**Background**

People who keep a telescope on a desk or window sill want to pick out a ship, a bird or a far hillside without setting up field equipment. They also want a handsome object in the room. We need a polished brass desk telescope on its own stand, with a traditional straight tube. One person sets it up, aims it and packs it without tools. It lives indoors and is handled a few times a day.

**Goals**

- Upright image, 12 to 18 times, through a clear aperture of at least 32 mm.
- A view at least 30 m wide at 1 km.
- Sharp focus from 8 m to infinity.
- Pan through a full circle, and tilt at least 30° up and down.
- The telescope stays at any tilt when let go, yet moves with less than 5 N at the eyepiece.
- With the telescope level and at its lowest, the top is no more than 370 mm above the desk. It rises by at least 115 mm.

**Constraints**

- Volume: 300 a year.
- Mass: at most 2.1 kg complete.
- Telescope: at most 480 mm long, capped, at any focus.
- Feet: within a 210 mm circle in use and a 110 mm circle when packed.
- The set height holds against a 30 N push down on the tube above the stand, with no more than 0.3 N·m applied by the fingers to any control.
- The stand stays upright on a 5° slope at every height and aim it can reach.
- The maker is a small instrument shop that saws, mills, turns, grinds, solders, polishes and lacquers. Outside firms supply castings, forgings, pressings, cut sheet, mouldings, plating, springs, fasteners, and stock or custom optics.

## Design

## What the push and the slope ask of the stand

The complete instrument weighs 1.9 kg, or 18.6 N, so the feet carry about 49 N under the 30 N push. The height lock carries less: about 15 N of telescope, head and rod, plus the push, or 45 N.

The slope is the harder case. Most of the mass sits high, and the 210 mm circle limits the feet. I therefore keep the barrel thin and balance it nearly over the tilt bolt.

## Main choices

| Question | Chosen | Alternatives and why they lose |
|---|---|---|
| Upright image | Two relay lenses in the tube | A concave eyepiece shows only about 10 m at 1 km, even at 12 times with a 37 mm objective. A Porro prism pair steps the sight line sideways and spoils the straight tube. |
| Focus | Ring with a helical groove | A push-pull tube needs an endwise push 49 mm above the tilt bolt; 10 N there gives 0.49 N·m and moves the aim. A rack needs a pinion housing and a side knob. |
| Tilt | Sprung friction joint | A clamp lets 1.2 kg swing whenever it is slack. |
| Height | Sliding rod and clamp screw | A lifting thread of 1.5 mm pitch needs 77 turns for 115 mm. |
| Stand | Three linked folding legs | A round 110 mm base keeps its edge 55 mm out but rocks on an uneven sill; three fixed feet in that circle bring the edge in to 27.5 mm. Separately locked legs need three locks. |

## Turning the image upright in a straight tube

The objective is a 40 mm achromat of 200 mm focal length with 37 mm clear. Two 50 mm achromats turn its image upright and enlarge it about 1.5 times.

The eyepiece has two 30 mm lenses with their curved faces 13.8 mm apart, so its focal length is 30 × 30 / (60 − 13.8) = 19.5 mm. Power is 200 / 19.5 × 1.52, about 15.6 times. The 11 mm field stop covers about 7.2 mm of the first image, and 7.2 / 200 gives 36 m at 1 km.

Each lens has a turned seat. A threaded ring holds the objective and another holds the eyepiece stack; the relay lenses are cemented. A baffle and black bores catch stray light.

## Focusing without disturbing the aim

Focusing from infinity to 8 m takes 200² / 7,800 = 5.1 mm. I allow 15 mm, with infinity 5 mm out, so an objective 2% long or short still focuses at infinity.

A steel guide screw on the focus tube runs in a straight slot in the reducer's sleeve and in the ring's 8 mm lead helix. Full travel takes 1.9 turns. The helix rises 8 mm in about 101 mm of circumference, a slope of 0.08, shallow enough for friction to hold it. Felt in the ring keeper steadies the tube and adds drag.

## Holding 1.2 kg above its pivot

The sight line is 49 mm above the bolt, which lets a narrow fork carry a 45 mm barrel. The price is a weight moment. At the tilt stop the centre of mass is about 33 mm to one side, and 11.8 N × 33 mm gives 0.39 N·m.

A disc spring set to 293 N presses the saddle's tongue between two bronze washers. Two faces × 0.15 × 293 N × 5.3 mm gives 0.47 N·m. Square washer feet on the fork's floor stop them turning. The tongue's heels meet the same floor at 38.5°.

For pan, the clevis turns on the rod. Its screw tip stands in a groove, so the head stays on until the screw is about three turns out.

## Height in one pull

An 11.44 mm rod slides in an 11.5 mm collar. At 0.3 N·m an M5 screw presses with about 0.3 / (0.2 × 0.005) = 300 N. Friction at the tip and the far side gives 2 × 0.15 × 300 = 90 N.

The rod's 12.7 mm foot lands on the lower hub's plug at the bottom and meets the collar 117 mm higher. At full height, 15 mm of rod and 8 mm of foot remain inside.

## Legs that close on one screw

The legs hang from an upper hub that slides on the column. Links tie them to a fixed lower hub. Sliding the upper hub down 25 mm folds all three legs.

When open, a step in the column rests in the hub's mouth. Weight pushes the column into the hub, so it holds the legs open and the M4 thumbscrew carries none of it. The lower hub's disc covers the links and keeps them from swinging up.

## Making 300 a year

Dies and patterns have little chance to repay themselves at this number. The pieces come from bar, tube and sheet.

| Pieces | Material | Process and what it asks |
|---|---|---|
| Barrel, column | C360 brass tube | Turned and threaded; the column starts as 3/8 inch pipe and is drilled to 13 mm |
| Cap, hood, reducer, keeper, focus and optical tubes, eyecup, threaded rings, baffle | C360 brass | Turned; thread reliefs and open bores |
| Focus ring | C360 brass | Turned, helix cut on the lathe; groove open at both ends |
| Clevis, hubs | C360 brass | Turned, then forks milled and drilled in line |
| Saddle | C360 brass | Milled from bar; cradle open from above |
| Rod, foot, collar | C360 brass | Turned; rod ground to its sliding fit |
| Thumbscrews, tilt bolt and nut | C360 brass | Turned; knurled, or from hexagon bar |
| Legs, links, backing strip | C260 brass sheet | Profiles cut at 6, 2.5 and 4 mm; legs then milled |
| Friction washers | Phosphor bronze | Laser-cut from 0.5 mm sheet |
| Guide and knee screws | 11SMnPb30 steel | Turned to close running diameters |
| Linings | Black felt | Cut in strips and glued |

Visible brass is polished. Inner optical parts are blackened.

## Bought parts

The lenses, disc spring, M2 shoulder screws for the leg pivots, and small cheese-head screws are bought. Their seats follow stock sizes.

## Building it up

1. Solder the collar into the column. Pass the rod and foot up from below, since the foot cannot pass the collar, and fit the stop screw.
2. Add the upper hub, lower hub, links and legs, take out the stop screw, then add the clevis and thumbscrews.
3. Load the objective into the hood, the relay lenses into their tube and the eyepiece lenses into the eyecup.
4. Put the reducer on the focus tube, then fit the guide screw, ring, keeper, relay tube and eyepiece.
5. Screw the saddle through the barrel into the backing strip. Fit the baffle, hood and focuser.
6. Set the tongue and washers in the fork, add spring and bolt, set the friction and lock the nut. Fit the cap.

## Check against the brief

| Target | Verdict |
|---|---|
| Upright, 12 to 18 times | Met on nominal lenses, 15.6 |
| Aperture 32 mm | Met, 37 mm |
| View 30 m at 1 km | Met on nominal lenses, 36 m |
| Focus 8 m to infinity | Met on nominal relay lenses, from 7.1 m with a 2% long objective; only 0.7 mm of travel is then spare at 8 m, so the relay lenses' tolerance must be worked out before release |
| Full pan; tilt 30° | Met, 360° and 38.5° each way |
| Stays at any tilt; under 5 N | To be tested; 0.47 against 0.39 N·m, and (0.47 + 0.39) / 0.228 = 3.8 N |
| Lowest top 370 mm; rise 115 mm | Met, 344.5 and 117 mm |
| 300 a year | Not costed, and the shop hours are still to be worked out; the processes need no dies or patterns |
| Mass 2.1 kg | Met, 1.9 kg |
| Length 480 mm | Met, 416 mm closed and 431 mm drawn out |
| Feet within 210 and 110 mm | Met, about 200 and 106 mm |
| Height holds 30 N at 0.3 N·m | To be tested; 90 N of grip against 45 N |
| No tools to set up or pack | Met, three thumbscrews |
| Upright on 5° | To be tested at one extreme; about 5.3° by the sum below |

The slope is hardest at full height and full tilt toward the weakest side. The toes reach 100 mm from the column axis, which puts the tipping edge at 52.5 mm. The slope uses 320 × tan 5° = 28 mm, the tilted telescope about 21 mm and joint play about 1.6 mm, 50.6 mm in all. Toes 5 mm shorter would bring the edge in to 50 mm, and the stand would tip at about 4.9°. Only 1.9 mm is to spare and the joint play is an estimate, so a sample must still stand on a 5° board at this extreme, with the eyepiece drawn out.

A sideways knock of about 18.6 × 52.5 / 451 = 2.2 N at the barrel's top also tips the extended stand. Longer toes within the 210 mm circle would barely change that, so the leaflet in the box, still to be written, must tell the user to keep a hand on the column while the telescope is raised, and to lower it before walking away. A warning does not stop a fall, so this stays open: the buyer must be asked whether the feet may use a wider circle. The short rod engagement makes full height the least steady setting. The user must support the telescope while the height screw is slack, and the leaflet must say so. If it slips, the head drops. A 13 mm nose on the lower hub's plug stops it 25 mm above the collar, the least gap for a finger in ISO 13854; without the nose it would stop at 12.5 mm and could crush a finger there. The stop screw sits just under the head and leaves 20 mm free below its own small head; close to the collar it would pinch. Even 20 mm is too little for a finger, so the screw must come out once the lower hub is on and holds the rod. The image softens toward the edge of the view, and the optics are not sealed against dust.

I will not release the telescope without the relay lenses' tolerance, the buyer's answer on the feet, the tests of tilt friction and height grip, the test on the 5° board and the leaflet's warnings.

design.py (build123d, millimetres) builds the pieces and their assembly, and ends with product, the parts list, where each made piece names the folder of its shop programs. Its other words: bodies: what moves as one, the first standing still; joins: how the copies of a body hold; joints: a tree, each at 0 in the pose drawn; flexible: thin and springy; stops: copies that meet at the end of a range; loops: pins that close a linkage; couples: gears, screws, belts and cables; order: each copy with the way it comes from, and how far; show: about six seconds of the product at work; yearly: how many are made in a year; spec: the ratings, loads, sizes and flows of such a product; lead: screwed in along its way. Part 1 of 2:

FILE: design.py
"""Brass desk telescope, 15 x 37, on a tilting head, a telescoping column and a folding tripod."""
from math import acos, copysign, cos, degrees, dist, radians, sin, sqrt

from build123d import *


PLAY = 0.06  # running fits, off the shaft
RELIEF, UNDERCUT = 1.5, 0.8  # thread reliefs: width, and depth on an outside diameter
FINE = 0.5  # pitch of the optical threads

# Barrel and its ends. A size that ends in _AT lies along the sight line, from the tilt bolt toward the eye.
BARREL_D, BARREL_BORE, BARREL_L, BARREL_AT = 45, 43, 248, -157  # so placed, the telescope balances over the bolt
BARREL_IN = 7  # length screwed into hood and reducer
HOOD_L, LIP_D, LIP_L, APERTURE = 36, 58.9, 7.5, 37
HOOD_RINGS, HOOD_RING_D, HOOD_RING_L = 13, 1.5, 1.2  # bright turned rings in the flare
CELL_Z, CELL_L, RETAINER_D, RETAINER_L = 16.5, 6.5, 42, 4.5  # objective cell
KEY_W, KEY_DEEP = 1.5, 1  # key slots of the threaded rings
CAP_D, CAP_L, CAP_T, CAP_RIM, SKIRT_D, CAP_BORE = 65, 9.5, 1.6, 3, 62, 60
CAP_FELT_W = 6  # a felt strip in the skirt grips the hood's lip
CAP_GROOVES = [4 + 2.2 * i for i in range(12)]
GROOVE_R, GROOVE_DEEP = 0.75, 0.4
BAFFLE_D, BAFFLE_L, BAFFLE_HOLE, STOP_T = BARREL_BORE - 0.2, 5, 12, 1

# Focus
FLANGE_L, FLANGE_HOLLOW, JOURNAL_D, SLEEVE_THREAD, SLEEVE_THREAD_L = 13, 10.5, 30, 28.5, 5.5
RING_D, RING_L, RING_GRIP, RING_FLUTES, RING_KNURL, RING_PLAY = 37, 22, 11, 72, 0.3, 0.1
LEAD, HELIX_D, GUIDE_W, GUIDE_Z, FOCUS_TRAVEL = 8, 34.4, 5.6, 3.5, 15  # helix and straight slot
GUIDE_SEAT, GUIDE_HEAD, GUIDE_KEY, GUIDE_SOCKET = 12.6, 4.3, 2.5, 2  # the guide screw stands on a spot face
GUIDE_D, GUIDE_L, GUIDE_RELIEF = 3, 5, 1.1
TRIM_D, TRIM_DEEP = 20, 1  # cuts back the feather edges where the helix runs out
FELT_T, FELT_W, FELT_WRAP = 0.8, 12, 358  # steadies the focus tube and drags on it
KEEPER_D, KEEPER_BORE, KEEPER_L = 31, 27, 52
KEEPER_COVES = [(10.5, 3, 1), (16, 0.5, 0.4), (20, 0.5, 0.4)]  # place, radius, depth
TUBE_D, TUBE_BORE, TUBE_L, TUBE_NOSE, TUBE_IN = 26, 23.5, 110, 16, 9
CUP_THREAD, CUP_THREAD_L, CUP_L, CUP_END, CUP_BORE, CUP_NECK = 24, 5.5, 30, 1.5, 18, (8, 20)

# Optics: an f 200 achromat, two f 50 achromats that erect the image, and a Ramsden eyepiece of two f 30 lenses.
# The field is 2 degrees and the eye stands 12 behind the cup. Infinity lies 5 out and 4.2 m at the end of the travel;
# 2% on the objective's focal length still leaves 7.1 m to infinity
OBJECTIVE_D, CROWN_T, FLINT_T, FRONT_R, CEMENT_R, BACK_R = 40, 6, 3.6, 112.64, -92.73, -318.13
LENS_D, LENS_CROWN_T, LENS_FLINT_T, LENS_R, LENS_CEMENT_R, LENS_BACK_R = 12.5, 2.5, 1.1, 27.05, -23.52, -88.28
FIELD_D, FIELD_T, EYE_D, EYE_T, EYE_CLEAR, SINGLET_R = 20, 5.25, 12, 2.71, 10.8, 15.51
SEAT_L, SEAT_PLAY = 3.5, 0.1
ERECTOR_D, ERECTOR_BORE, ERECTOR_L, ERECTOR_FRONT = 14.5, 11.5, 64, 31.5
ERECTOR_RIM, ERECTOR_THREAD, ERECTOR_THREAD_L, ERECTOR_TAP = 19.5, 16, 8, 10  # M16 x 1
EYEPIECE_BORE, EYEPIECE_L, EYE_SEAT_L = 16, 17, 1.3
FIELD_STOP, STOP_THREAD, STOP_THREAD_L, STOP_BORE, STOP_L, STOP_RIM = 11, 21, 6, 18, 9.5, 1.5

# Head. Heights are from the tilt bolt.
AIM, TILT_Z, AXIS_H, TILT = 28, 263, 49, 38.5
SADDLE_W, SADDLE_L, SADDLE_BULGE, SADDLE_Z, SADDLE_T = 22, 47, 3, 21, 10
SADDLE_SCREWS, SADDLE_HOLE, SADDLE_SINK, SINK_D = [-19, 19], 3.4, 1, 6
STRIP_W, STRIP_L, STRIP_T = 9, 48, 4
TONGUE_T, TONGUE_W, TONGUE_DROP, TONGUE_R = 6, 21, 6.5, 4
CLEVIS_D, CLEVIS_FLATS, CLEVIS_TOP, CLEVIS_NECK, CLEVIS_FOOT = 20, 17, 7.5, -19.5, -31.5
CLEVIS_GAP, CLEVIS_FLOOR, SOCKET_L, PAN_SCREW_Z = 7.2, -10, 12.5, -25.5
WASHER_D, WASHER_T = 14, 0.5
SPRING_D, SPRING_HOLE, SPRING_T, SPRING_CONE, SPRING_SET = 12.5, 6.2, 0.5, 0.35, 0.26  # DIN 2093 B, set to 293 N
SPRING_BORE, BOLT_COLLAR_D, BOLT_COLLAR_L = 12.7, 11.5, 5  # in the cheek under the bolt's head
NECK_D, NECK_R, DIMPLE_D = 16.4, 2.5, 1.2
BOLT_D, BOLT_L, BOLT_THREAD_L, BOLT_HOLE = 6, 20.5, 14, 6.1
HEX, BOLT_HEAD, NUT_T, NUT_SINK = 12, 6.5, 6.5, 8.4  # for a 12 mm spanner
KNOB_D, KNOB_L, KNOB_RIBS, KNOB_KNURL, KNOB_SHANK = 11, 7, 36, 0.3, 13

# Column
COLUMN_D, COLUMN_BORE, COLUMN_L, COLUMN_Z = 17.2, 13, 160, 37
PIPE_BORE = 12.6  # the column is 3/8 inch pipe, drilled out to pass the rod's foot
COLLAR_D, COLLAR_L, SPIGOT_D, SPIGOT_L = 19, 9, 13.5, 6
ROD_D, ROD_L, RISE, ROD_GROOVE_D, ROD_GROOVE_W = 11.5, 170, 117, 7, 4.5
FOOT_D, FOOT_L, STUD_D, STUD_NECK, STUD_L, STUD_RELIEF = 12.7, 8, 6, 4.6, 10, 2  # the rod's end stop
TOMMY_D = 3  # for the bar that tightens the foot
STUD_TAP, STOP_SCREW_TAP, PLUG_TAP = 12, 5, 18  # tapped depths
HEIGHT_SCREW_ANGLE, HUB_SCREW_ANGLE, STOP_SCREW_ANGLE = 222, -60, 10

# Tripod. Points are (radius, height).
LEG_ANGLES = [-30, 90, 210]
HUB_D, HUB_Z, HUB_L, HUB_BORE, HUB_NECK, HUB_SCREW_Z = 39, 86.5, 18.5, 16, 21.5, 14.7
HUB_MOUTH_D, HUB_MOUTH_L = 18, 0.8
DISC_T = 3
PLUG_D, PLUG_NECK, PLUG_L = 14, 12.6, 16  # the lower hub screws into the column
PLUG_NOSE = 13  # plain end that stops the falling head 25 above the collar, clear of fingers
FORK_W, FORK_R, FORK_GAP = 9, 3.5, 2.7
PIVOT_D, PIVOT_TIP, PIVOT_SHANK, PIVOT_L, PIVOT_HOLE = 2, 3.1, 2.8, 5, 2.85  # shoulder screws DIN 923 M2 x 5
SCREW_D, SCREW_HOLE, SCREW_HEAD, SUNK_HEAD = 2.5, 2.55, 4.5, 4.7  # M2.5: stop screw ISO 1207, and knee screws
KNEE_PITCH, KNEE_THREAD_L, SLOT_W, SLOT_DEEP = 0.35, 2, 0.6, 0.7
LEG_T, HIP_T, LINK_T, LINK_W, LINK_L = 6, FORK_GAP - PLAY, 2.5, 6.5, 41.5
HIP, LINK_PIVOT = (15, 79.5), (16, 28.5)
LINK_OPEN, LINK_FOLDED = 2, 75  # degrees below level
SHOULDER = [(20.5, 71), (22.5, 83)]
LEG_OUTLINE = [SHOULDER[1], (50.5, 76, 42), (64.5, 16, 36), (97, 10, 1), (100, 0, 0.5), (89, 0, 0.5), (86.5, 6, 0.5),
               (56, 13, 38), (44, 62.5, 36), (*SHOULDER[0], 4)]
KNEE_SLOT_BACK, KNEE_SLOT_L, KNEE_FLOOR = 3, 20, LINK_W / 2 + 0.2


def sag(r, d):
    """Height of a curved face of radius r across the diameter d."""
    return r - copysign(sqrt(r * r - d * d / 4), r)


def knee(droop):
    return LINK_PIVOT[0] + LINK_L * cos(radians(droop)), LINK_PIVOT[1] - LINK_L * sin(radians(droop))


# Open, a step in the column rests in the hub's mouth and carries the weight. The lower hub's disc covers the links,
# so the hub slides down to fold the legs, until each link lies on the floor of its leg's slot.
COLUMN_STEP = HUB_Z + HUB_L - HUB_MOUTH_L - COLUMN_Z
KNEE, KNEE_FOLDED = knee(LINK_OPEN), knee(LINK_FOLDED)
THIGH = dist(HIP, KNEE)
THIGH_OPEN, THIGH_FOLDED = (degrees(acos((k[0] - HIP[0]) / THIGH)) for k in (KNEE, KNEE_FOLDED))
LEG_SWING = THIGH_FOLDED - THIGH_OPEN
HUB_TRAVEL = HIP[1] - KNEE_FOLDED[1] - THIGH * sin(radians(THIGH_FOLDED))
KNEE_SLOT_ANGLE = round(181 - LINK_FOLDED + LEG_SWING)

HOOD_AT = BARREL_AT + BARREL_IN - HOOD_L
CAP_AT = HOOD_AT + LIP_L - CAP_L
OBJECTIVE_AT = HOOD_AT + CELL_Z - sag(FRONT_R, APERTURE) + CROWN_T + FLINT_T + sag(BACK_R, OBJECTIVE_D)  # its rear edge
RETAINER_AT = OBJECTIVE_AT - sag(BACK_R, OBJECTIVE_D) + sag(BACK_R, APERTURE)
REDUCER_AT = BARREL_AT + BARREL_L - BARREL_IN
JOURNAL_END = FLANGE_L + RING_L + RING_PLAY
REDUCER_L = JOURNAL_END + SLEEVE_THREAD_L
RING_AT = REDUCER_AT + FLANGE_L
GUIDE_AT = RING_AT + GUIDE_Z
HELIX_ENDS = [Rot(0, 0, (z + side * (GUIDE_W / 2 + 0.1) - GUIDE_Z) / LEAD * 360) * Pos((HELIX_D - TRIM_D) / 2 - 0.1, 0, z)
              for z, side in ((0, 1), (RING_L, -1))]
TUBE_AT = RING_AT - TUBE_IN
ERECTOR_AT = TUBE_AT - ERECTOR_FRONT
LENS_DEEP = SEAT_L + sag(LENS_R, ERECTOR_BORE) - LENS_CROWN_T - LENS_FLINT_T - sag(LENS_BACK_R, LENS_D)
CUP_AT = TUBE_AT + TUBE_L
EYE_Z = CUP_L - CUP_END - EYE_T  # the eyepiece's stack, from the cup's shoulder
EYEPIECE_Z = EYE_Z + sag(SINGLET_R, EYE_CLEAR) - EYEPIECE_L
FIELD_Z = EYEPIECE_Z + sag(SINGLET_R, EYEPIECE_BORE) - FIELD_T
CUP_TAP = round(FIELD_Z + 0.3, 1)
TONGUE_X = (CLEVIS_GAP - TONGUE_T) / 2 - WASHER_T  # the spring takes up the fork's play toward the nut
SPRING_X = TONGUE_T / 2 + WASHER_T
COLLAR_Z = COLUMN_Z + COLUMN_L
ROD_Z = TILT_Z + CLEVIS_FOOT + SOCKET_L - ROD_L
ROD_GROOVE_Z = TILT_Z + PAN_SCREW_Z - ROD_Z
STOP_SCREW_Z = TILT_Z + CLEVIS_FOOT - SCREW_HEAD / 2 - 0.5  # just under the clevis; it catches the rod while the lower hub is off
STRIP_Z = AXIS_H - BARREL_BORE / 2 + sag(BARREL_BORE / 2, STRIP_W)
UP, DOWN = (Align.CENTER, Align.CENTER, Align.MIN), (Align.CENTER, Align.CENTER, Align.MAX)


def outline(points, plane=Plane.XY):
    """A face through corners (x, y), or (x, y, radius) where a corner is rounded."""
    with BuildSketch(plane) as face:
        with BuildLine():
            Polyline([p[:2] for p in points], close=True)
        make_face()
        for x, y, radius in (p for p in points if len(p) == 3):
            fillet(face.vertices().sort_by_distance((x, y, 0))[0], radius)
    return face.sketch


def profile(*points):
    """The half section of a turned piece, through corners (diameter, z) or (diameter, z, radius)."""
    return outline([(d / 2, *rest) for d, *rest in points], Plane.XZ)


def relief(d, z):
    """The half section of the groove that ends an inside thread."""
    return profile((d - 1, z), (d + 0.2, z), (d + 0.2, z + RELIEF), (d - 1, z + RELIEF))


def radial(z, angle=0, r=0):
    """A place whose z axis points away from the main axis."""
    return Rot(0, 0, angle) * Pos(r, 0, z) * Rot(0, 90, 0)


def pivot(point, y):
    """The place of a pivot screw's head, on the face at y."""
    return Pos(point[0], y, point[1]) * Rot(90 if y < 0 else -90, 0, 0)


def knurl(d, ribs, deep):
    """The grooves of a straight knurl."""
    with BuildSketch() as grooves:
        with PolarLocations(d / 2, ribs):
            RegularPolygon(deep, 4)
    return grooves.sketch


def make_lens_cap():
    with BuildPart() as cap:
        revolve(profile((0, 0), (CAP_D, 0, 1.4), (CAP_D, CAP_RIM, 1), (SKIRT_D, CAP_RIM), (SKIRT_D, CAP_L, 0.3),
                        (CAP_BORE, CAP_L, 0.3), (CAP_BORE, CAP_T), (0, CAP_T)))
        with Locations((0, 0, GROOVE_DEEP - GROOVE_R)):
            for r in CAP_GROOVES:
                Torus(r, GROOVE_R, mode=Mode.SUBTRACT)
    return cap.part


def make_hood():
    seat, shoulder = OBJECTIVE_D + SEAT_PLAY, HOOD_L - BARREL_IN
    rings = [(APERTURE + (i + j) * HOOD_RING_D, (HOOD_RINGS - i) * HOOD_RING_L) for i in range(HOOD_RINGS) for j in (0, 1)]
    with BuildPart() as hood:
        revolve(profile((rings[-1][0], 0), (LIP_D, 0, 0.7), (LIP_D, LIP_L), (63, LIP_L, 0.5), (63, LIP_L + 3, 1.8), (58, LIP_L + 3),
                        (52, 24, 80), (49, HOOD_L, 0.5), (BARREL_D, HOOD_L), (BARREL_D, shoulder), (RETAINER_D, shoulder),
                        (RETAINER_D, CELL_Z + CELL_L), (seat, CELL_Z + CELL_L), (seat, CELL_Z), (APERTURE, CELL_Z), *rings))
        revolve(relief(RETAINER_D, CELL_Z + CELL_L), mode=Mode.SUBTRACT)
        revolve(relief(BARREL_D, shoulder), mode=Mode.SUBTRACT)
    return hood.part


def make_lens(d, t, front_r, back_r=None, z=0):
    """Bought glass, with its back vertex at z and its front toward +z; the back is flat unless it has a radius."""
    with BuildPart() as lens:
        with BuildSketch(Plane.XZ):
            with BuildLine():
                front = TangentArc((0, z + t), (d / 2, z + t - sag(front_r, d)), tangent=(1, 0))
                back = TangentArc((0, z), (d / 2, z - sag(back_r, d)), tangent=(1, 0)) if back_r else Line((0, z), (d / 2, z))
                Line(front @ 0, back @ 0)
                Line(front @ 1, back @ 1)
            make_face()
        revolve()
    return lens.part


def make_achromat(d, crown_t, flint_t, front_r, cement_r, back_r):
    """Crown and flint of a bought doublet; the flint's rear edge lies on z = 0."""
    z = sag(back_r, d)
    return make_lens(d, crown_t, front_r, cement_r, z + flint_t), make_lens(d, flint_t, cement_r, back_r, z)


def make_lens_retainer():
    with BuildPart() as ring:
        Cylinder(RETAINER_D / 2, RETAINER_L, align=UP)
        chamfer(ring.edges().filter_by(GeomType.CIRCLE), 0.4)
        Hole(APERTURE / 2)
        with Locations((0, 0, RETAINER_L)):
            Box(RETAINER_D, KEY_W, KEY_DEEP, align=DOWN, mode=Mode.SUBTRACT)
    return ring.part


def make_barrel():
    with BuildPart() as barrel:
        Cylinder(BARREL_D / 2, BARREL_L, align=UP)
        chamfer(barrel.edges().filter_by(GeomType.CIRCLE), 0.3)
        Hole(BARREL_BORE / 2)
        with Locations([radial(y - BARREL_AT, 90) for y in SADDLE_SCREWS]):
            Cylinder(SADDLE_HOLE / 2, BARREL_D, align=UP, mode=Mode.SUBTRACT)
    return barrel.part


def make_baffle():  # bonded in the barrel against the end of the backing strip
    with BuildPart() as baffle:
        Cylinder(BAFFLE_D / 2, BAFFLE_L, align=UP)
        chamfer(baffle.edges().filter_by(GeomType.CIRCLE), 0.3)
        with Locations((0, 0, BAFFLE_L)):
            CounterBoreHole(BAFFLE_HOLE / 2, BAFFLE_D / 2 - 1, BAFFLE_L - STOP_T)
    return baffle.part


def make_reducer():
    journal, neck = JOURNAL_D - PLAY, SLEEVE_THREAD - UNDERCUT
    with BuildPart() as reducer:
        revolve(profile((BARREL_D, 0), (47.5, 0, 1), (47.5, 2), (49.5, 2, 0.7), (49.5, 4.5, 0.7), (47.5, 4.5), (47.5, FLANGE_L, 0.5),
                        (journal, FLANGE_L), (journal, JOURNAL_END), (neck, JOURNAL_END), (neck, JOURNAL_END + RELIEF),
                        (SLEEVE_THREAD, JOURNAL_END + RELIEF), (SLEEVE_THREAD, REDUCER_L - 0.4), (neck, REDUCER_L),
                        (TUBE_D, REDUCER_L), (TUBE_D, FLANGE_HOLLOW), (BARREL_BORE, FLANGE_HOLLOW), (BARREL_BORE, BARREL_IN),
                        (BARREL_D, BARREL_IN)))
        revolve(relief(BARREL_D, BARREL_IN - RELIEF), mode=Mode.SUBTRACT)
        with BuildSketch(radial(FLANGE_L + GUIDE_Z + FOCUS_TRAVEL / 2)):  # its ends stop the focus
            SlotCenterToCenter(FOCUS_TRAVEL, GUIDE_W)
        extrude(amount=JOURNAL_D, mode=Mode.SUBTRACT)
    return reducer.part


def ring_blank():
    with BuildPart() as blank:
        Cylinder(RING_D / 2, RING_L, align=UP)
        chamfer(blank.edges().filter_by(GeomType.CIRCLE), 0.6)
        Hole(JOURNAL_D / 2)
    return blank.part


def make_focus_ring():
    start = GUIDE_Z - 2 * LEAD
    with BuildPart() as groove:  # one turn of the square helix
        with BuildLine() as path:
            Helix(LEAD, LEAD, JOURNAL_D / 2, center=(0, 0, start))
        with BuildSketch(Plane.XZ):
            with Locations((JOURNAL_D / 2, start)):
                Rectangle(HELIX_D - JOURNAL_D, GUIDE_W)
        sweep(path=path.line, is_frenet=True)
    with BuildPart() as ring:
        add(ring_blank())
        for z in range(0, RING_L + 2 * LEAD, LEAD):
            add(Pos(0, 0, z) * groove.part, mode=Mode.SUBTRACT)
        with Locations(HELIX_ENDS):
            Cylinder(TRIM_D / 2, 2 * TRIM_DEEP, mode=Mode.SUBTRACT)
        extrude(knurl(RING_D, RING_FLUTES, RING_KNURL), RING_GRIP, mode=Mode.SUBTRACT)  # grip
    return ring.part


def make_ring_keeper():
    depth = SLEEVE_THREAD_L + RELIEF
    with BuildPart() as keeper:
        revolve(profile((SLEEVE_THREAD, 0), (33.5, 0), (33.5, 1.5, 0.5), (KEEPER_D, 1.5), (KEEPER_D, KEEPER_L, 1),
                        (KEEPER_BORE, KEEPER_L), (KEEPER_BORE, depth), (SLEEVE_THREAD, depth)))
        revolve(relief(SLEEVE_THREAD, SLEEVE_THREAD_L), mode=Mode.SUBTRACT)
        for z, r, deep in KEEPER_COVES:
            with Locations((0, 0, z)):
                Torus(KEEPER_D / 2 - deep + r, r, mode=Mode.SUBTRACT)
    return keeper.part


def make_felt_lining(d=KEEPER_BORE, width=FELT_W):
    """Drawn at its free thickness; what slides in it squeezes it by a third."""
    with BuildPart() as felt:
        revolve(profile((d - 2 * FELT_T, 0), (d, 0), (d, width), (d - 2 * FELT_T, width)), revolution_arc=FELT_WRAP)
    return felt.part


def make_cap_lining():
    return make_felt_lining(CAP_BORE, CAP_FELT_W)


def make_focus_tube():
    d, depth, core = TUBE_D - PLAY, TUBE_L - CUP_THREAD_L - RELIEF, ERECTOR_THREAD - 1
    with BuildPart() as tube:
        revolve(profile((ERECTOR_THREAD, 0), (d, 0, 0.5), (d, TUBE_L), (CUP_THREAD, TUBE_L), (CUP_THREAD, depth), (TUBE_BORE, depth),
                        (TUBE_BORE, TUBE_NOSE), (core, TUBE_NOSE), (core, ERECTOR_TAP), (ERECTOR_THREAD, ERECTOR_TAP)))
        revolve(relief(CUP_THREAD, depth), mode=Mode.SUBTRACT)
        with Locations(radial(GUIDE_AT - TUBE_AT, 0, GUIDE_SEAT)):
            Cylinder(SINK_D / 2, 1, align=UP, mode=Mode.SUBTRACT)
            Cylinder(GUIDE_D / 2, GUIDE_SEAT, align=DOWN, mode=Mode.SUBTRACT)
    return tube.part

def make_erector_tube():  # screws into the focus tube's nose; a lens is cemented in each end
    start, end = ERECTOR_FRONT + STUD_RELIEF, ERECTOR_FRONT + ERECTOR_THREAD_L
    with BuildPart() as tube:
        revolve(profile((0, 0), (ERECTOR_D, 0, 0.3), (ERECTOR_D, ERECTOR_FRONT - 2), (ERECTOR_RIM, ERECTOR_FRONT - 2, 0.5),
                        (ERECTOR_RIM, ERECTOR_FRONT), (ERECTOR_D, ERECTOR_FRONT), (ERECTOR_D, start), (ERECTOR_THREAD, start),
                        (ERECTOR_THREAD, end - 0.75), (ERECTOR_D, end), (ERECTOR_D, ERECTOR_L, 0.3), (0, ERECTOR_L)))
        with Locations(Rot(180, 0, 0), Pos(0, 0, ERECTOR_L)):
            CounterBoreHole(ERECTOR_BORE / 2, (LENS_D + SEAT_PLAY) / 2, SEAT_L)
    return tube.part

def make_field_stop():  # threaded ring that holds the eyepiece's lenses in the eyecup
    neck = STOP_THREAD - UNDERCUT
    with BuildPart() as ring:
        revolve(profile((0, 0), (neck, 0), (STOP_THREAD, 0.4), (STOP_THREAD, STOP_THREAD_L - 0.4), (neck, STOP_THREAD_L),
                        (neck, STOP_L, 0.3), (0, STOP_L)))
        with Locations(Rot(180, 0, 0)):
            CounterBoreHole(FIELD_STOP / 2, STOP_BORE / 2, STOP_L - STOP_RIM - STOP_T)
        with Locations((0, 0, STOP_L)):
            Hole(STOP_BORE / 2, STOP_RIM)
            Box(STOP_THREAD, KEY_W, KEY_DEEP, align=DOWN, mode=Mode.SUBTRACT)
    return ring.part


def make_eyepiece_tube():  # spaces field lens and eye lens
    with BuildPart() as tube:
        Cylinder((CUP_BORE - SEAT_PLAY) / 2, EYEPIECE_L, align=UP)
        chamfer(tube.edges().filter_by(GeomType.CIRCLE), 0.3)
        with Locations(Rot(180, 0, 0)):
            CounterBoreHole(EYE_CLEAR / 2, EYEPIECE_BORE / 2, EYEPIECE_L - STOP_T)
    return tube.part


def make_eyecup():  # the eyepiece's body
    neck, front, lip = CUP_THREAD - UNDERCUT, -CUP_THREAD_L, CUP_L - CUP_END
    eye, field = EYE_D + SEAT_PLAY, FIELD_D + SEAT_PLAY
    with BuildPart() as cup:
        revolve(profile((STOP_THREAD, front), (neck, front), (CUP_THREAD, front + 0.4), (CUP_THREAD, -RELIEF), (neck, -RELIEF),
                        (neck, 0), (27.2, 0, 0.5), (27.2, CUP_NECK[0], 1), (21.5, 14, 4), (29, CUP_NECK[1], 1), (29, 24, 2),
                        (19, CUP_L, 3), (EYE_CLEAR + 2, CUP_L), (EYE_CLEAR, CUP_L - 0.7), (EYE_CLEAR, lip), (eye, lip),
                        (eye, lip - EYE_SEAT_L), (CUP_BORE, lip - EYE_SEAT_L), (CUP_BORE, CUP_TAP + 3), (field, CUP_TAP + 2),
                        (field, CUP_TAP), (STOP_THREAD, CUP_TAP)))
        revolve(relief(STOP_THREAD, CUP_TAP - RELIEF), mode=Mode.SUBTRACT)
    return cup.part


def saddle_plan():
    with BuildSketch() as plate:
        with BuildLine():
            end = SagittaArc((-SADDLE_W / 2, SADDLE_L / 2), (SADDLE_W / 2, SADDLE_L / 2), SADDLE_BULGE)
            for corner in (end @ 0, end @ 1):
                Line(corner, corner - (0, SADDLE_L))
            mirror(end, Plane.XZ)
        make_face()
        fillet(plate.vertices(), 1)
    return plate.sketch


def make_saddle():
    with BuildPart() as saddle:
        extrude(Pos(0, 0, SADDLE_Z) * saddle_plan(), SADDLE_T)
        with Locations((0, 0, AXIS_H)):
            Cylinder(BARREL_D / 2, 2 * SADDLE_L, rotation=(90, 0, 0), mode=Mode.SUBTRACT)
        w = TONGUE_W / 2  # the tongue's heels meet the floor of the fork and end the tilt
        extrude(outline([(-w, SADDLE_Z), (-w, -TONGUE_DROP, TONGUE_R), (w, -TONGUE_DROP, TONGUE_R), (w, SADDLE_Z)], Plane.YZ),
                TONGUE_T / 2, both=True)
        with Locations(radial(0)):
            Hole(BOLT_HOLE / 2)
        with Locations([Pos(0, y, SADDLE_Z) * Rot(180, 0, 0) for y in SADDLE_SCREWS]):
            CounterBoreHole(SADDLE_HOLE / 2, SINK_D / 2, SADDLE_SINK)
    return saddle.part


def make_backing_strip():
    with BuildPart() as strip:
        with BuildSketch():
            RectangleRounded(STRIP_W, STRIP_L, 2)
        extrude(amount=STRIP_T)
        with Locations([(0, y) for y in SADDLE_SCREWS]):
            Hole(3 / 2)
    return strip.part


def clevis_blank():
    with BuildPart() as blank:
        revolve(profile((ROD_D, CLEVIS_FOOT), (15.5, CLEVIS_FOOT), (18.4, CLEVIS_FOOT + 2, 1), (18.4, CLEVIS_NECK),
                        (CLEVIS_D, CLEVIS_NECK), (CLEVIS_D, CLEVIS_TOP, 1.5), (0, CLEVIS_TOP), (0, CLEVIS_FOOT + SOCKET_L),
                        (ROD_D, CLEVIS_FOOT + SOCKET_L)))
        with Locations((0, 0, CLEVIS_NECK)):
            Torus(NECK_D / 2 + NECK_R, NECK_R, mode=Mode.SUBTRACT)
    return blank.part


def make_clevis():
    with BuildPart() as clevis:
        add(clevis_blank())
        with Locations((0, 0, CLEVIS_NECK)), GridLocations(CLEVIS_FLATS + 4, 0, 2, 1):
            Box(4, CLEVIS_D, 30, align=UP, mode=Mode.SUBTRACT)
        with Locations((0, 0, CLEVIS_FLOOR)):
            Box(CLEVIS_GAP, 2 * CLEVIS_D, 30, align=UP, mode=Mode.SUBTRACT)
        with Locations(radial(0, 180, CLEVIS_D / 2)):  # one cheek houses the spring, the other is tapped
            CounterBoreHole(BOLT_D / 2, SPRING_BORE / 2, CLEVIS_D / 2)
        with Locations(radial(PAN_SCREW_Z, 180)):
            Cylinder(4 / 2, CLEVIS_D, align=UP, mode=Mode.SUBTRACT)
    return clevis.part


def bolt_blank():  # its collar bears on the spring, and the head stands clear of the fork
    top = BOLT_COLLAR_L + BOLT_HEAD
    with BuildPart() as blank:
        revolve(profile((0, 0.6 - BOLT_L), (DIMPLE_D, -BOLT_L), (BOLT_D, -BOLT_L, 0.8), (BOLT_D, 0), (BOLT_COLLAR_D, 0),
                        (BOLT_COLLAR_D, BOLT_COLLAR_L), (HEX + 2, BOLT_COLLAR_L), (HEX + 2, top - 1.5), (7, top, 3), (0, top)))
    return blank.part


def nut_blank():
    with BuildPart() as blank:
        Cylinder(HEX / 2 + 1, NUT_T, align=UP)
        chamfer(blank.edges().filter_by(GeomType.CIRCLE), 0.9)
        with Locations((0, 0, NUT_T)):
            CounterSinkHole(BOLT_D / 2, NUT_SINK / 2, counter_sink_angle=90)
    return blank.part


def from_hexagon_bar(blank):
    with BuildPart() as piece:
        add(blank)
        with BuildSketch():
            RegularPolygon(HEX / 2, 6, major_radius=False)
        extrude(amount=2 * BOLT_L, both=True, mode=Mode.INTERSECT)
    return piece.part


def make_tilt_bolt():
    return from_hexagon_bar(bolt_blank())


def make_tilt_nut():
    return from_hexagon_bar(nut_blank())


def make_friction_washer():  # its square foot stands on the fork's floor, so that it cannot turn
    r, foot = WASHER_D / 2, CLEVIS_FLOOR + 0.1
    with BuildPart() as washer:
        with BuildSketch():
            Circle(r)
            add(outline([(-r, 0), (-r, foot, 0.5), (r, foot, 0.5), (r, 0)]))
        extrude(amount=WASHER_T / 2, both=True)
        Hole(SPRING_HOLE / 2)
    return washer.part


def make_disc_spring():  # drawn unloaded
    with BuildPart() as disc:
        revolve(profile((SPRING_D, 0), (SPRING_D, SPRING_T), (SPRING_HOLE, SPRING_T + SPRING_CONE), (SPRING_HOLE, SPRING_CONE)))
    return disc.part


def thumbscrew_blank(d):
    with BuildPart() as blank:
        revolve(profile((0, -KNOB_SHANK), (d - 1, -KNOB_SHANK), (d, 0.5 - KNOB_SHANK), (d, 0), (KNOB_D, 0, 0.8),
                        (KNOB_D, KNOB_L - 0.5, 0.8), (5, KNOB_L, 15), (0, KNOB_L)))
    return blank.part


def make_thumbscrew(d=4):
    with BuildPart() as screw:
        add(thumbscrew_blank(d))
        extrude(knurl(KNOB_D, KNOB_RIBS, KNOB_KNURL), KNOB_L, mode=Mode.SUBTRACT)
    return screw.part


def make_height_screw():
    return make_thumbscrew(5)


def make_rod():
    with BuildPart() as rod:
        Cylinder((ROD_D - PLAY) / 2, ROD_L, align=UP)
        chamfer(rod.edges().filter_by(GeomType.CIRCLE), 0.5)
        with BuildSketch(Plane.XY.offset(ROD_GROOVE_Z)):  # keeps the head on until the pan screw is three turns out
            Circle(ROD_D)
            Circle(ROD_GROOVE_D / 2, mode=Mode.SUBTRACT)
        extrude(amount=ROD_GROOVE_W / 2, both=True, mode=Mode.SUBTRACT)
        Hole(STUD_D / 2, STUD_TAP)
        Hole((STUD_D - 1) / 2, STUD_TAP + 3)
        with Locations(radial(STOP_SCREW_Z - ROD_Z, 0, ROD_D / 2)):
            Hole(SCREW_D / 2, STOP_SCREW_TAP)
            Hole(2.05 / 2, STOP_SCREW_TAP + 2)
    return rod.part


def make_rod_foot():  # lands on the lower hub's plug, and meets the collar at full height
    with BuildPart() as foot:
        revolve(profile((0, -FOOT_L), (FOOT_D, -FOOT_L, 0.5), (FOOT_D, 0), (STUD_NECK, 0), (STUD_NECK, STUD_RELIEF),
                        (STUD_D, STUD_RELIEF), (STUD_D, STUD_L - 0.7), (STUD_NECK, STUD_L), (0, STUD_L)))
        with Locations(radial(-FOOT_L / 2)):
            Hole(TOMMY_D / 2)
    return foot.part


def make_column():
    with BuildPart() as column:
        revolve(profile((0, 0), (HUB_BORE - PLAY, 0, 0.3), (HUB_BORE - PLAY, COLUMN_STEP), (COLUMN_D, COLUMN_STEP),
                        (COLUMN_D, COLUMN_L), (0, COLUMN_L)))
        with Locations((0, 0, COLUMN_L)):
            CounterBoreHole(COLUMN_BORE / 2, SPIGOT_D / 2, SPIGOT_L + 0.5)
        Hole(PLUG_D / 2, PLUG_TAP)
    return column.part


def make_top_collar():
    spigot = SPIGOT_D - 0.1  # soft-soldered into the column
    with BuildPart() as collar:
        revolve(profile((ROD_D + 0.7, -SPIGOT_L), (spigot, -SPIGOT_L, 0.3), (spigot, 0), (COLLAR_D, 0, 0.4),
                        (COLLAR_D, COLLAR_L, 0.6), (ROD_D, COLLAR_L), (ROD_D, 0.6 - SPIGOT_L)))
        with Locations(radial(COLLAR_L / 2)):
            Cylinder(5 / 2, COLLAR_D, align=UP, mode=Mode.SUBTRACT)
    return collar.part


def rib(r, z, top):
    """Corners of the round-edged ring from which a hub's forks are cut; the pivots lie at (r, z)."""
    inner, outer, edge = 2 * (r - FORK_R), 2 * (r + FORK_R), FORK_R - 0.3
    return (inner, top), (inner, z - FORK_R, edge), (outer, z - FORK_R, edge), (outer, top)


def forked(blank, r, z, top, head_side):
    """Cuts three forks from a hub's ring; each has one cheek drilled clear and one tapped."""
    with BuildPart() as hub:
        add(blank)
        with BuildSketch(Plane.XY.offset(top)):
            Circle(HUB_D)
            with PolarLocations(r, len(LEG_ANGLES)):
                Rectangle(4 * FORK_R, FORK_W, mode=Mode.SUBTRACT)
                Rectangle(4 * FORK_R, FORK_GAP)
        extrude(amount=-HUB_D, mode=Mode.SUBTRACT)
        with PolarLocations(0, len(LEG_ANGLES)), Locations(pivot((r, z), head_side * FORK_W / 2)):
            CounterBoreHole(PIVOT_D / 2, PIVOT_HOLE / 2, FORK_W / 2, FORK_W)
    return hub.part


UPPER_FORK, LOWER_FORK = (HIP[0], HIP[1] - HUB_Z, 0), (LINK_PIVOT[0], LINK_PIVOT[1] - COLUMN_Z, -DISC_T)


def upper_hub_blank():
    with BuildPart() as blank:
        revolve(profile((HUB_BORE, 0), *rib(*UPPER_FORK), (HUB_D, 0, 0.8), (HUB_D, 2.5, 1.4), (35, 2.5), (35, 5, 1.8), (30, 5),
                        (30, 7, 1.4), (26, 7), (26, 10, 2.2), (HUB_NECK, 11), (HUB_NECK, HUB_L, 0.6), (HUB_MOUTH_D, HUB_L),
                        (HUB_MOUTH_D, HUB_L - HUB_MOUTH_L), (HUB_BORE, HUB_L - HUB_MOUTH_L)))
    return blank.part


def make_upper_hub():
    with BuildPart() as hub:
        add(forked(upper_hub_blank(), *UPPER_FORK, -1))
        with Locations(radial(HUB_SCREW_Z, HUB_SCREW_ANGLE)):
            Cylinder(4 / 2, HUB_D, align=UP, mode=Mode.SUBTRACT)
    return hub.part


def lower_hub_blank():
    with BuildPart() as blank:
        revolve(profile((0, -DISC_T), *rib(*LOWER_FORK)[:3], (HUB_D, 0, 0.4), (PLUG_NECK, 0), (PLUG_NECK, STUD_RELIEF),
                        (PLUG_D, STUD_RELIEF), (PLUG_D, PLUG_L - 0.7), (PLUG_NECK, PLUG_L),
                        (PLUG_NECK, PLUG_L + PLUG_NOSE, 0.5), (0, PLUG_L + PLUG_NOSE)))
    return blank.part


def make_lower_hub():
    return forked(lower_hub_blank(), *LOWER_FORK, 1)


def leg_blank():
    with BuildSketch() as blank:
        add(outline(LEG_OUTLINE))
        with Locations(HIP):
            Circle(FORK_R)
            Rectangle(SHOULDER[1][0] - HIP[0], 2 * FORK_R, align=(Align.MIN, Align.CENTER))
    return blank.sketch


def make_leg():
    with BuildPart() as leg:
        extrude(leg_blank(), LEG_T / 2, both=True)
        cheek = outline([*SHOULDER, (SHOULDER[1][0], HUB_Z), (0, HUB_Z), (0, SHOULDER[0][1])])
        for side in (-1, 1):
            extrude(Pos(0, 0, side * HIP_T / 2) * cheek, LEG_T, dir=(0, 0, side), mode=Mode.SUBTRACT)
        with BuildSketch(Pos(*KNEE) * Rot(0, 0, KNEE_SLOT_ANGLE) * Pos(KNEE_SLOT_L / 2 - KNEE_SLOT_BACK, -KNEE_FLOOR) * Rot(-90, 0, 0)):
            SlotCenterToCenter(KNEE_SLOT_L, FORK_GAP)
        extrude(amount=KNEE_SLOT_L, mode=Mode.SUBTRACT)
        with Locations(HIP):
            Hole(PIVOT_HOLE / 2)
        with Locations((*KNEE, LEG_T / 2)):
            Hole(SCREW_D / 2)
            CounterSinkHole(SCREW_HOLE / 2, SUNK_HEAD / 2, LEG_T / 2, 90)
    return leg.part


def make_link():
    with BuildPart() as link:
        with BuildSketch(), Locations((LINK_L / 2, 0)):
            SlotCenterToCenter(LINK_L, LINK_W)
        extrude(amount=LINK_T / 2, both=True)
        Hole(PIVOT_HOLE / 2)
        with Locations((LINK_L, 0)):
            Hole(SCREW_HOLE / 2)
    return link.part


def slotted(blank):
    with BuildPart() as screw:
        add(blank)
        with Locations((0, 0, blank.bounding_box().max.Z)):
            Box(SINK_D, SLOT_W, SLOT_DEEP, align=DOWN, mode=Mode.SUBTRACT)
    return screw.part


def make_slotted_screw(d, length, head_d, head_l):
    """A bought cheese head screw; its head stands on z = 0."""
    with BuildPart() as blank:
        revolve(profile((0, -length), (d - 0.6, -length), (d, 0.3 - length), (d, 0), (head_d, 0), (head_d, head_l, 0.4), (0, head_l)))
    return slotted(blank.part)


def make_pivot_screw():  # the joint turns on its shoulder, and its head draws the fork's cheeks in
    with BuildPart() as screw:
        add(make_slotted_screw(PIVOT_D, PIVOT_L + PIVOT_TIP, SCREW_HEAD, 1.2))
        Cylinder(PIVOT_SHANK / 2, PIVOT_L, align=DOWN)
    return screw.part


def knee_screw_blank():  # threaded only in the far cheek: the link turns on the plain shank
    head_d = SUNK_HEAD - 0.4
    with BuildPart() as blank:
        revolve(profile((0, -LEG_T), (SCREW_D - 0.4, -LEG_T), (SCREW_D, 0.2 - LEG_T), (SCREW_D, (SCREW_D - SUNK_HEAD) / 2),
                        (head_d, -0.2), (head_d, 0), (0, 0)))
    return blank.part


def make_knee_screw():
    return slotted(knee_screw_blank())


def guide_screw_blank():  # its head is turned to fit the slot and the helix
    d, neck = GUIDE_W - PLAY, GUIDE_D - UNDERCUT
    with BuildPart() as blank:
        revolve(profile((0, -GUIDE_L), (neck, -GUIDE_L), (GUIDE_D, 0.4 - GUIDE_L), (GUIDE_D, -GUIDE_RELIEF),
                        (neck, -GUIDE_RELIEF), (neck, 0), (d, 0), (d, GUIDE_HEAD, 0.2), (0, GUIDE_HEAD)))
    return blank.part


def make_guide_screw():
    with BuildPart() as screw:
        add(guide_screw_blank())
        with BuildSketch(Plane.XY.offset(GUIDE_HEAD)):
            RegularPolygon(GUIDE_KEY / 2, 6, major_radius=False)
        extrude(amount=-GUIDE_SOCKET, mode=Mode.SUBTRACT)
        with Locations((0, 0, GUIDE_HEAD)):
            Hole(GUIDE_KEY / 2, GUIDE_SOCKET + 0.7)
    return screw.part


HEAD = Pos(0, 0, TILT_Z) * Rot(0, 0, -AIM)
SADDLE = HEAD * Pos(TONGUE_X, 0, 0)
LEGS = [Rot(0, 0, angle) for angle in LEG_ANGLES]
PAN_SCREW = HEAD * radial(PAN_SCREW_Z, 180, ROD_GROOVE_D / 2 + KNOB_SHANK)
HEIGHT_SCREW = radial(COLLAR_Z + COLLAR_L / 2, HEIGHT_SCREW_ANGLE, (ROD_D - PLAY) / 2 + KNOB_SHANK)
HUB_SCREW = LEGS[0] * radial(HUB_Z + HUB_SCREW_Z, HUB_SCREW_ANGLE, (HUB_BORE - PLAY) / 2 + KNOB_SHANK)
STOP_SCREW = radial(STOP_SCREW_Z, STOP_SCREW_ANGLE, (ROD_D - PLAY) / 2)
PIVOT_SCREWS = [leg * pivot(point, y) for point, y in ((HIP, -FORK_W / 2), (LINK_PIVOT, FORK_W / 2)) for leg in LEGS]
KNEE_SCREWS = [leg * pivot(KNEE, -LEG_T / 2) for leg in LEGS]


def sight(at):
    """A place on the sight line; its z axis points to the eye."""
    return SADDLE * Pos(0, at, AXIS_H) * Rot(-90, 0, 0)


# The erector lenses turn their crowns to each other.
ERECTOR_LENSES = [sight(ERECTOR_AT + LENS_DEEP), sight(ERECTOR_AT + ERECTOR_L - LENS_DEEP) * Rot(180, 0, 0)]


if __name__ == "__main__":
    crown, flint = make_achromat(OBJECTIVE_D, CROWN_T, FLINT_T, FRONT_R, CEMENT_R, BACK_R)
    erector_crown, erector_flint = make_achromat(LENS_D, LENS_CROWN_T, LENS_FLINT_T, LENS_R, LENS_CEMENT_R, LENS_BACK_R)
    leg, link, washer = make_leg(), make_link(), make_friction_washer()
    thumbscrew, pivot_screw, knee_screw = make_thumbscrew(), make_pivot_screw(), make_knee_screw()
    saddle_screw = make_slotted_screw(3, 10, 5.5, 2)
    assembly = Compound(children=[
        Pos(0, 0, COLUMN_Z) * make_column(),  # Column-1
        Pos(0, 0, COLLAR_Z) * Rot(0, 0, HEIGHT_SCREW_ANGLE) * make_top_collar(),  # Top collar-1
        LEGS[0] * Pos(0, 0, COLUMN_Z) * make_lower_hub(),  # Lower hub-1
        LEGS[0] * Pos(0, 0, HUB_Z) * make_upper_hub(),  # Upper hub-1
        *[place * Rot(90, 0, 0) * leg for place in LEGS],  # Leg
        *[place * Rot(90, 0, 0) * Pos(*LINK_PIVOT) * Rot(0, 0, -LINK_OPEN) * link for place in LEGS],  # Link
        *[place * Rot(0, 0, 60) * pivot_screw for place in PIVOT_SCREWS],  # Pivot screw
        *[place * Rot(0, 0, -45) * knee_screw for place in KNEE_SCREWS],  # Knee screw
        *[place * thumbscrew for place in (HUB_SCREW, PAN_SCREW)],  # Thumbscrew
        HEIGHT_SCREW * make_height_screw(),  # Height screw-1
        Pos(0, 0, ROD_Z) * Rot(0, 0, STOP_SCREW_ANGLE) * make_rod(),  # Rod-1

        Pos(0, 0, ROD_Z) * make_rod_foot(),  # Rod foot-1
        STOP_SCREW * make_slotted_screw(SCREW_D, 4, SCREW_HEAD, 1.8),  # Stop screw-1
        HEAD * make_clevis(),  # Clevis-1
        SADDLE * radial(0, 180, SPRING_X + SPRING_T + SPRING_CONE - SPRING_SET) * Rot(0, 0, 20) * make_tilt_bolt(),  # Tilt bolt-1
        HEAD * radial(0, 0, CLEVIS_FLATS / 2) * Rot(0, 0, 20) * make_tilt_nut(),  # Tilt nut-1
        SADDLE * radial(0, 180, SPRING_X) * make_disc_spring(),  # Disc spring-1
        *[SADDLE * radial(0, angle, (TONGUE_T + WASHER_T) / 2) * Rot(0, 0, 90) * washer for angle in (0, 180)],  # Friction washer
        SADDLE * make_saddle(),  # Saddle-1
        *[SADDLE * Pos(0, y, SADDLE_Z + SADDLE_SINK) * Rot(180, 0, 0) * saddle_screw for y in SADDLE_SCREWS],  # Saddle screw
        SADDLE * Pos(0, 0, STRIP_Z) * make_backing_strip(),  # Backing strip-1
        sight(BARREL_AT) * make_barrel(),  # Barrel-1

        sight(STRIP_L / 2) * make_baffle(),  # Baffle-1
        sight(CAP_AT) * make_lens_cap(),  # Lens cap-1
        sight(CAP_AT + CAP_L - CAP_FELT_W - 0.5) * make_cap_lining(),  # Cap lining-1
        sight(HOOD_AT) * make_hood(),  # Hood-1
        sight(OBJECTIVE_AT) * Rot(180, 0, 0) * crown,  # Objective crown-1
        sight(OBJECTIVE_AT) * Rot(180, 0, 0) * flint,  # Objective flint-1
        sight(RETAINER_AT) * make_lens_retainer(),  # Lens retainer-1
        sight(REDUCER_AT) * make_reducer(),  # Reducer-1
        sight(RING_AT) * make_focus_ring(),  # Focus ring-1
        sight(REDUCER_AT + JOURNAL_END) * make_ring_keeper(),  # Ring keeper-1
        sight(REDUCER_AT + JOURNAL_END + KEEPER_L - FELT_W - 1) * make_felt_lining(),  # Felt lining-1
        sight(TUBE_AT) * make_focus_tube(),  # Focus tube-1
        sight(GUIDE_AT) * radial(0, 0, GUIDE_SEAT) * make_guide_screw(),  # Guide screw-1
        sight(ERECTOR_AT) * make_erector_tube(),  # Erector tube-1
        *[place * erector_crown for place in ERECTOR_LENSES],  # Erector crown
        *[place * erector_flint for place in ERECTOR_LENSES],  # Erector flint
        sight(CUP_AT + FIELD_Z) * Rot(180, 0, 0) * make_field_stop(),  # Field stop-1
        sight(CUP_AT + FIELD_Z) * make_lens(FIELD_D, FIELD_T, SINGLET_R),  # Field lens-1
        sight(CUP_AT + EYEPIECE_Z) * make_eyepiece_tube(),  # Eyepiece tube-1
        sight(CUP_AT + EYE_Z + EYE_T) * Rot(180, 0, 0) * make_lens(EYE_D, EYE_T, SINGLET_R),  # Eye lens-1
        sight(CUP_AT) * make_eyecup(),  # Eyecup-1
    ])


def way(place):
    return list(place.z_axis.direction)


def made(folder, *threads, material="brass C360", finish="polished brass"):
    return {"folder": folder, "material": material, "finish": finish, "threads": list(threads)}


def thread(male, d, pitch, start, end, place=Pos()):
    ends = [list((place * Pos(0, 0, z)).position) for z in (start, end)]
    return {"male": male, "d": d, "pitch": pitch, "from": ends[0], "to": ends[1]}


def glass(name, grams):
    return {"bought": name, "material": "glass", "finish": "clear glass", "grams": grams}


def brass_screw(name, d, pitch, length):
    return {"bought": f"brass {name}", "material": "brass C260", "finish": "brass", "threads": [thread(True, d, pitch, 0, -length)]}


def joint(name, kind, on, moves, place, **more):
    return {"name": name, "type": kind, "on": on, "moves": moves, "at": list(place.position), "axis": way(place), **more}


def put(copy, side, travel):
    return {"put": [copy], "from": side, "travel": travel}


FORWARD, BOLT = sight(0) * Rot(180, 0, 0), HEAD * radial(0, 180)
FRONT, BACK, LEFT, RIGHT = way(FORWARD), way(sight(0)), way(BOLT), way(HEAD * radial(0))
ABOVE, BELOW = [0, 0, 1], [0, 0, -1]
STEEL = {"material": "free-cutting steel 11SMnPb30", "finish": "blackened steel"}
OBJECTIVE, ERECTOR = (f"achromatic doublet {d} mm, f {f} mm, coated 400-700 nm" for d, f in ((OBJECTIVE_D, 200), (LENS_D, 50)))

product = {
    "name": "Brass desk telescope on a folding tripod",
    "yearly": 300,
    "pieces": {
        "Lens cap": made("lens_cap"),
        "Cap lining": made("cap_lining", material="felt", finish="black felt"),
        "Hood": made("hood", thread(False, BARREL_D, FINE, HOOD_L - BARREL_IN + RELIEF, HOOD_L),
                     thread(False, RETAINER_D, FINE, CELL_Z + CELL_L + RELIEF, HOOD_L - BARREL_IN)),
        "Lens retainer": made("lens_retainer", thread(True, RETAINER_D, FINE, 0, RETAINER_L), finish="blackened brass"),
        "Barrel": {**made("barrel", thread(True, BARREL_D, FINE, 0, BARREL_IN + 1),
                          thread(True, BARREL_D, FINE, BARREL_L - BARREL_IN - 1, BARREL_L)), "inside": "black paint"},
        "Baffle": made("baffle", finish="blackened brass"),
        "Reducer": made("reducer", thread(False, BARREL_D, FINE, 0, BARREL_IN - RELIEF),
                        thread(True, SLEEVE_THREAD, FINE, JOURNAL_END + RELIEF, REDUCER_L)),
        "Focus ring": made("focus_ring"),
        "Ring keeper": made("ring_keeper", thread(False, SLEEVE_THREAD, FINE, 0, SLEEVE_THREAD_L)),
        "Felt lining": made("felt_lining", material="felt", finish="black felt"),
        "Focus tube": {**made("focus_tube", thread(False, CUP_THREAD, FINE, TUBE_L - CUP_THREAD_L, TUBE_L),
                              thread(False, ERECTOR_THREAD, 1, 0, ERECTOR_TAP),
                              thread(False, GUIDE_D, 0.5, ERECTOR_THREAD / 2, GUIDE_SEAT, radial(GUIDE_AT - TUBE_AT))),
                       "inside": "black paint"},
        "Guide screw": made("guide_screw", thread(True, GUIDE_D, 0.5, -GUIDE_RELIEF, -GUIDE_L), **STEEL),
        "Erector tube": made("erector_tube", thread(True, ERECTOR_THREAD, 1, ERECTOR_FRONT + STUD_RELIEF, ERECTOR_FRONT + ERECTOR_THREAD_L),
                             finish="blackened brass"),
        "Field stop": made("field_stop", thread(True, STOP_THREAD, FINE, 0, STOP_THREAD_L), finish="blackened brass"),
        "Eyepiece tube": made("eyepiece_tube", finish="blackened brass"),
        "Eyecup": made("eyecup", thread(True, CUP_THREAD, FINE, -CUP_THREAD_L, -RELIEF),
                       thread(False, STOP_THREAD, FINE, -CUP_THREAD_L, CUP_TAP - RELIEF)),
        "Saddle": made("saddle"),
        "Backing strip": made("backing_strip", material="brass C260", finish="blackened brass"),
        "Clevis": made("clevis", thread(False, 4, 0.7, ROD_D / 2, 9, radial(PAN_SCREW_Z, 180)),
                       thread(False, BOLT_D, 1, CLEVIS_GAP / 2, CLEVIS_FLATS / 2, radial(0))),
        "Tilt bolt": made("tilt_bolt", thread(True, BOLT_D, 1, -BOLT_L, BOLT_THREAD_L - BOLT_L)),
        "Tilt nut": made("tilt_nut", thread(False, BOLT_D, 1, 0, NUT_T - (NUT_SINK - BOLT_D) / 2)),
        "Friction washer": made("friction_washer", material="phosphor bronze", finish="bronze"),
        "Thumbscrew": made("thumbscrew", thread(True, 4, 0.7, -KNOB_SHANK, -RELIEF)),
        "Height screw": made("height_screw", thread(True, 5, 0.8, -KNOB_SHANK, -RELIEF)),
        "Rod": made("rod", thread(False, STUD_D, 1, 0, STUD_TAP)),
        "Rod foot": made("rod_foot", thread(True, STUD_D, 1, STUD_RELIEF, STUD_L), finish="brass"),
        "Column": made("column", thread(False, PLUG_D, 1, 0, PLUG_TAP)),
        "Top collar": made("top_collar", thread(False, 5, 0.8, ROD_D / 2, COLLAR_D / 2, radial(COLLAR_L / 2))),
        "Upper hub": made("upper_hub", thread(False, 4, 0.7, HUB_BORE / 2, HUB_NECK / 2, radial(HUB_SCREW_Z, HUB_SCREW_ANGLE))),
        "Lower hub": made("lower_hub", thread(True, PLUG_D, 1, STUD_RELIEF, PLUG_L)),
        "Leg": made("leg", thread(False, SCREW_D, KNEE_PITCH, -FORK_GAP / 2, -LEG_T / 2, Pos(*KNEE)), material="brass C260"),
        "Link": made("link", material="brass C260"),
        "Knee screw": made("knee_screw", thread(True, SCREW_D, KNEE_PITCH, KNEE_THREAD_L - LEG_T, -LEG_T), **STEEL),
        "Objective crown": glass(OBJECTIVE, 12.7), "Objective flint": glass(OBJECTIVE, 15.7),
        "Erector crown": glass(ERECTOR, 0.5), "Erector flint": glass(ERECTOR, 0.5),
        "Field lens": glass("singlet lens 20 mm, plano-convex, f 30 mm, glass", 2.8),
        "Eye lens": glass("singlet lens 12 mm, plano-convex, f 30 mm, glass", 0.6),
        "Disc spring": {"bought": "disc spring DIN 2093 B, 12.5 x 6.2 x 0.5, 293 N", "material": "spring steel 51CrV4",
                        "finish": "phosphated, dark grey", "grams": 0.36, "flexible": True},
        "Pivot screw": {"bought": "slotted shoulder screw DIN 923 M2x5, steel 5.8, brass plated, thread lock", "finish": "brass",
                        "material": "free-cutting steel 11SMnPb30",
                        "threads": [thread(True, PIVOT_D, 0.4, -PIVOT_L, -PIVOT_L - PIVOT_TIP)]},
        "Stop screw": brass_screw("slotted cheese head screw ISO 1207 M2.5x4", SCREW_D, 0.45, 4),
        "Saddle screw": brass_screw("slotted cheese head screw ISO 1207 M3x10", 3, 0.5, 10),
    },
    "bodies": {
        "column": ["Column-1"],
        "hub": ["Upper hub-1", "Pivot screw-1", "Pivot screw-2", "Pivot screw-3"],
        **{f"leg {n}": [f"Leg-{n}", f"Knee screw-{n}"] for n in (1, 2, 3)},
        **{f"link {n}": [f"Link-{n}"] for n in (1, 2, 3)},
        "hub screw": ["Thumbscrew-1"], "pan screw": ["Thumbscrew-2"], "height screw": ["Height screw-1"],
        "rod": ["Rod-1", "Rod foot-1", "Stop screw-1"],
        "head": ["Clevis-1", "Tilt bolt-1", "Tilt nut-1", "Disc spring-1", "Friction washer-1", "Friction washer-2"],
        "telescope": ["Saddle-1", "Saddle screw-1", "Saddle screw-2", "Backing strip-1", "Barrel-1", "Baffle-1", "Hood-1",
                      "Objective crown-1", "Objective flint-1", "Lens retainer-1", "Reducer-1", "Ring keeper-1", "Felt lining-1"],
        "cap": ["Lens cap-1", "Cap lining-1"], "ring": ["Focus ring-1"],
        "eyepiece": ["Focus tube-1", "Guide screw-1", "Erector tube-1", "Erector crown-1", "Erector flint-1", "Erector crown-2",
                     "Erector flint-2", "Field stop-1", "Field lens-1", "Eyepiece tube-1", "Eye lens-1", "Eyecup-1"],
    },
    "joins": [["Top collar-1", "Column-1", "solder"], ["Baffle-1", "Barrel-1", "glue"],
              ["Felt lining-1", "Ring keeper-1", "glue"], ["Cap lining-1", "Lens cap-1", "glue"],
              *[[f"Erector flint-{n}", "Erector tube-1", "glue"] for n in (1, 2)],
              # removable thread lock
              ["Ring keeper-1", "Reducer-1", "glue"], ["Guide screw-1", "Focus tube-1", "glue"], ["Field stop-1", "Eyecup-1", "glue"],
              ["Rod foot-1", "Rod-1", "glue"], ["Lower hub-1", "Column-1", "glue"],
              *[[f"Pivot screw-{n}", "Upper hub-1" if n <= 3 else "Lower hub-1", "glue"] for n in range(1, 7)],
              *[[f"Knee screw-{n}", f"Leg-{n}", "glue"] for n in (1, 2, 3)]],
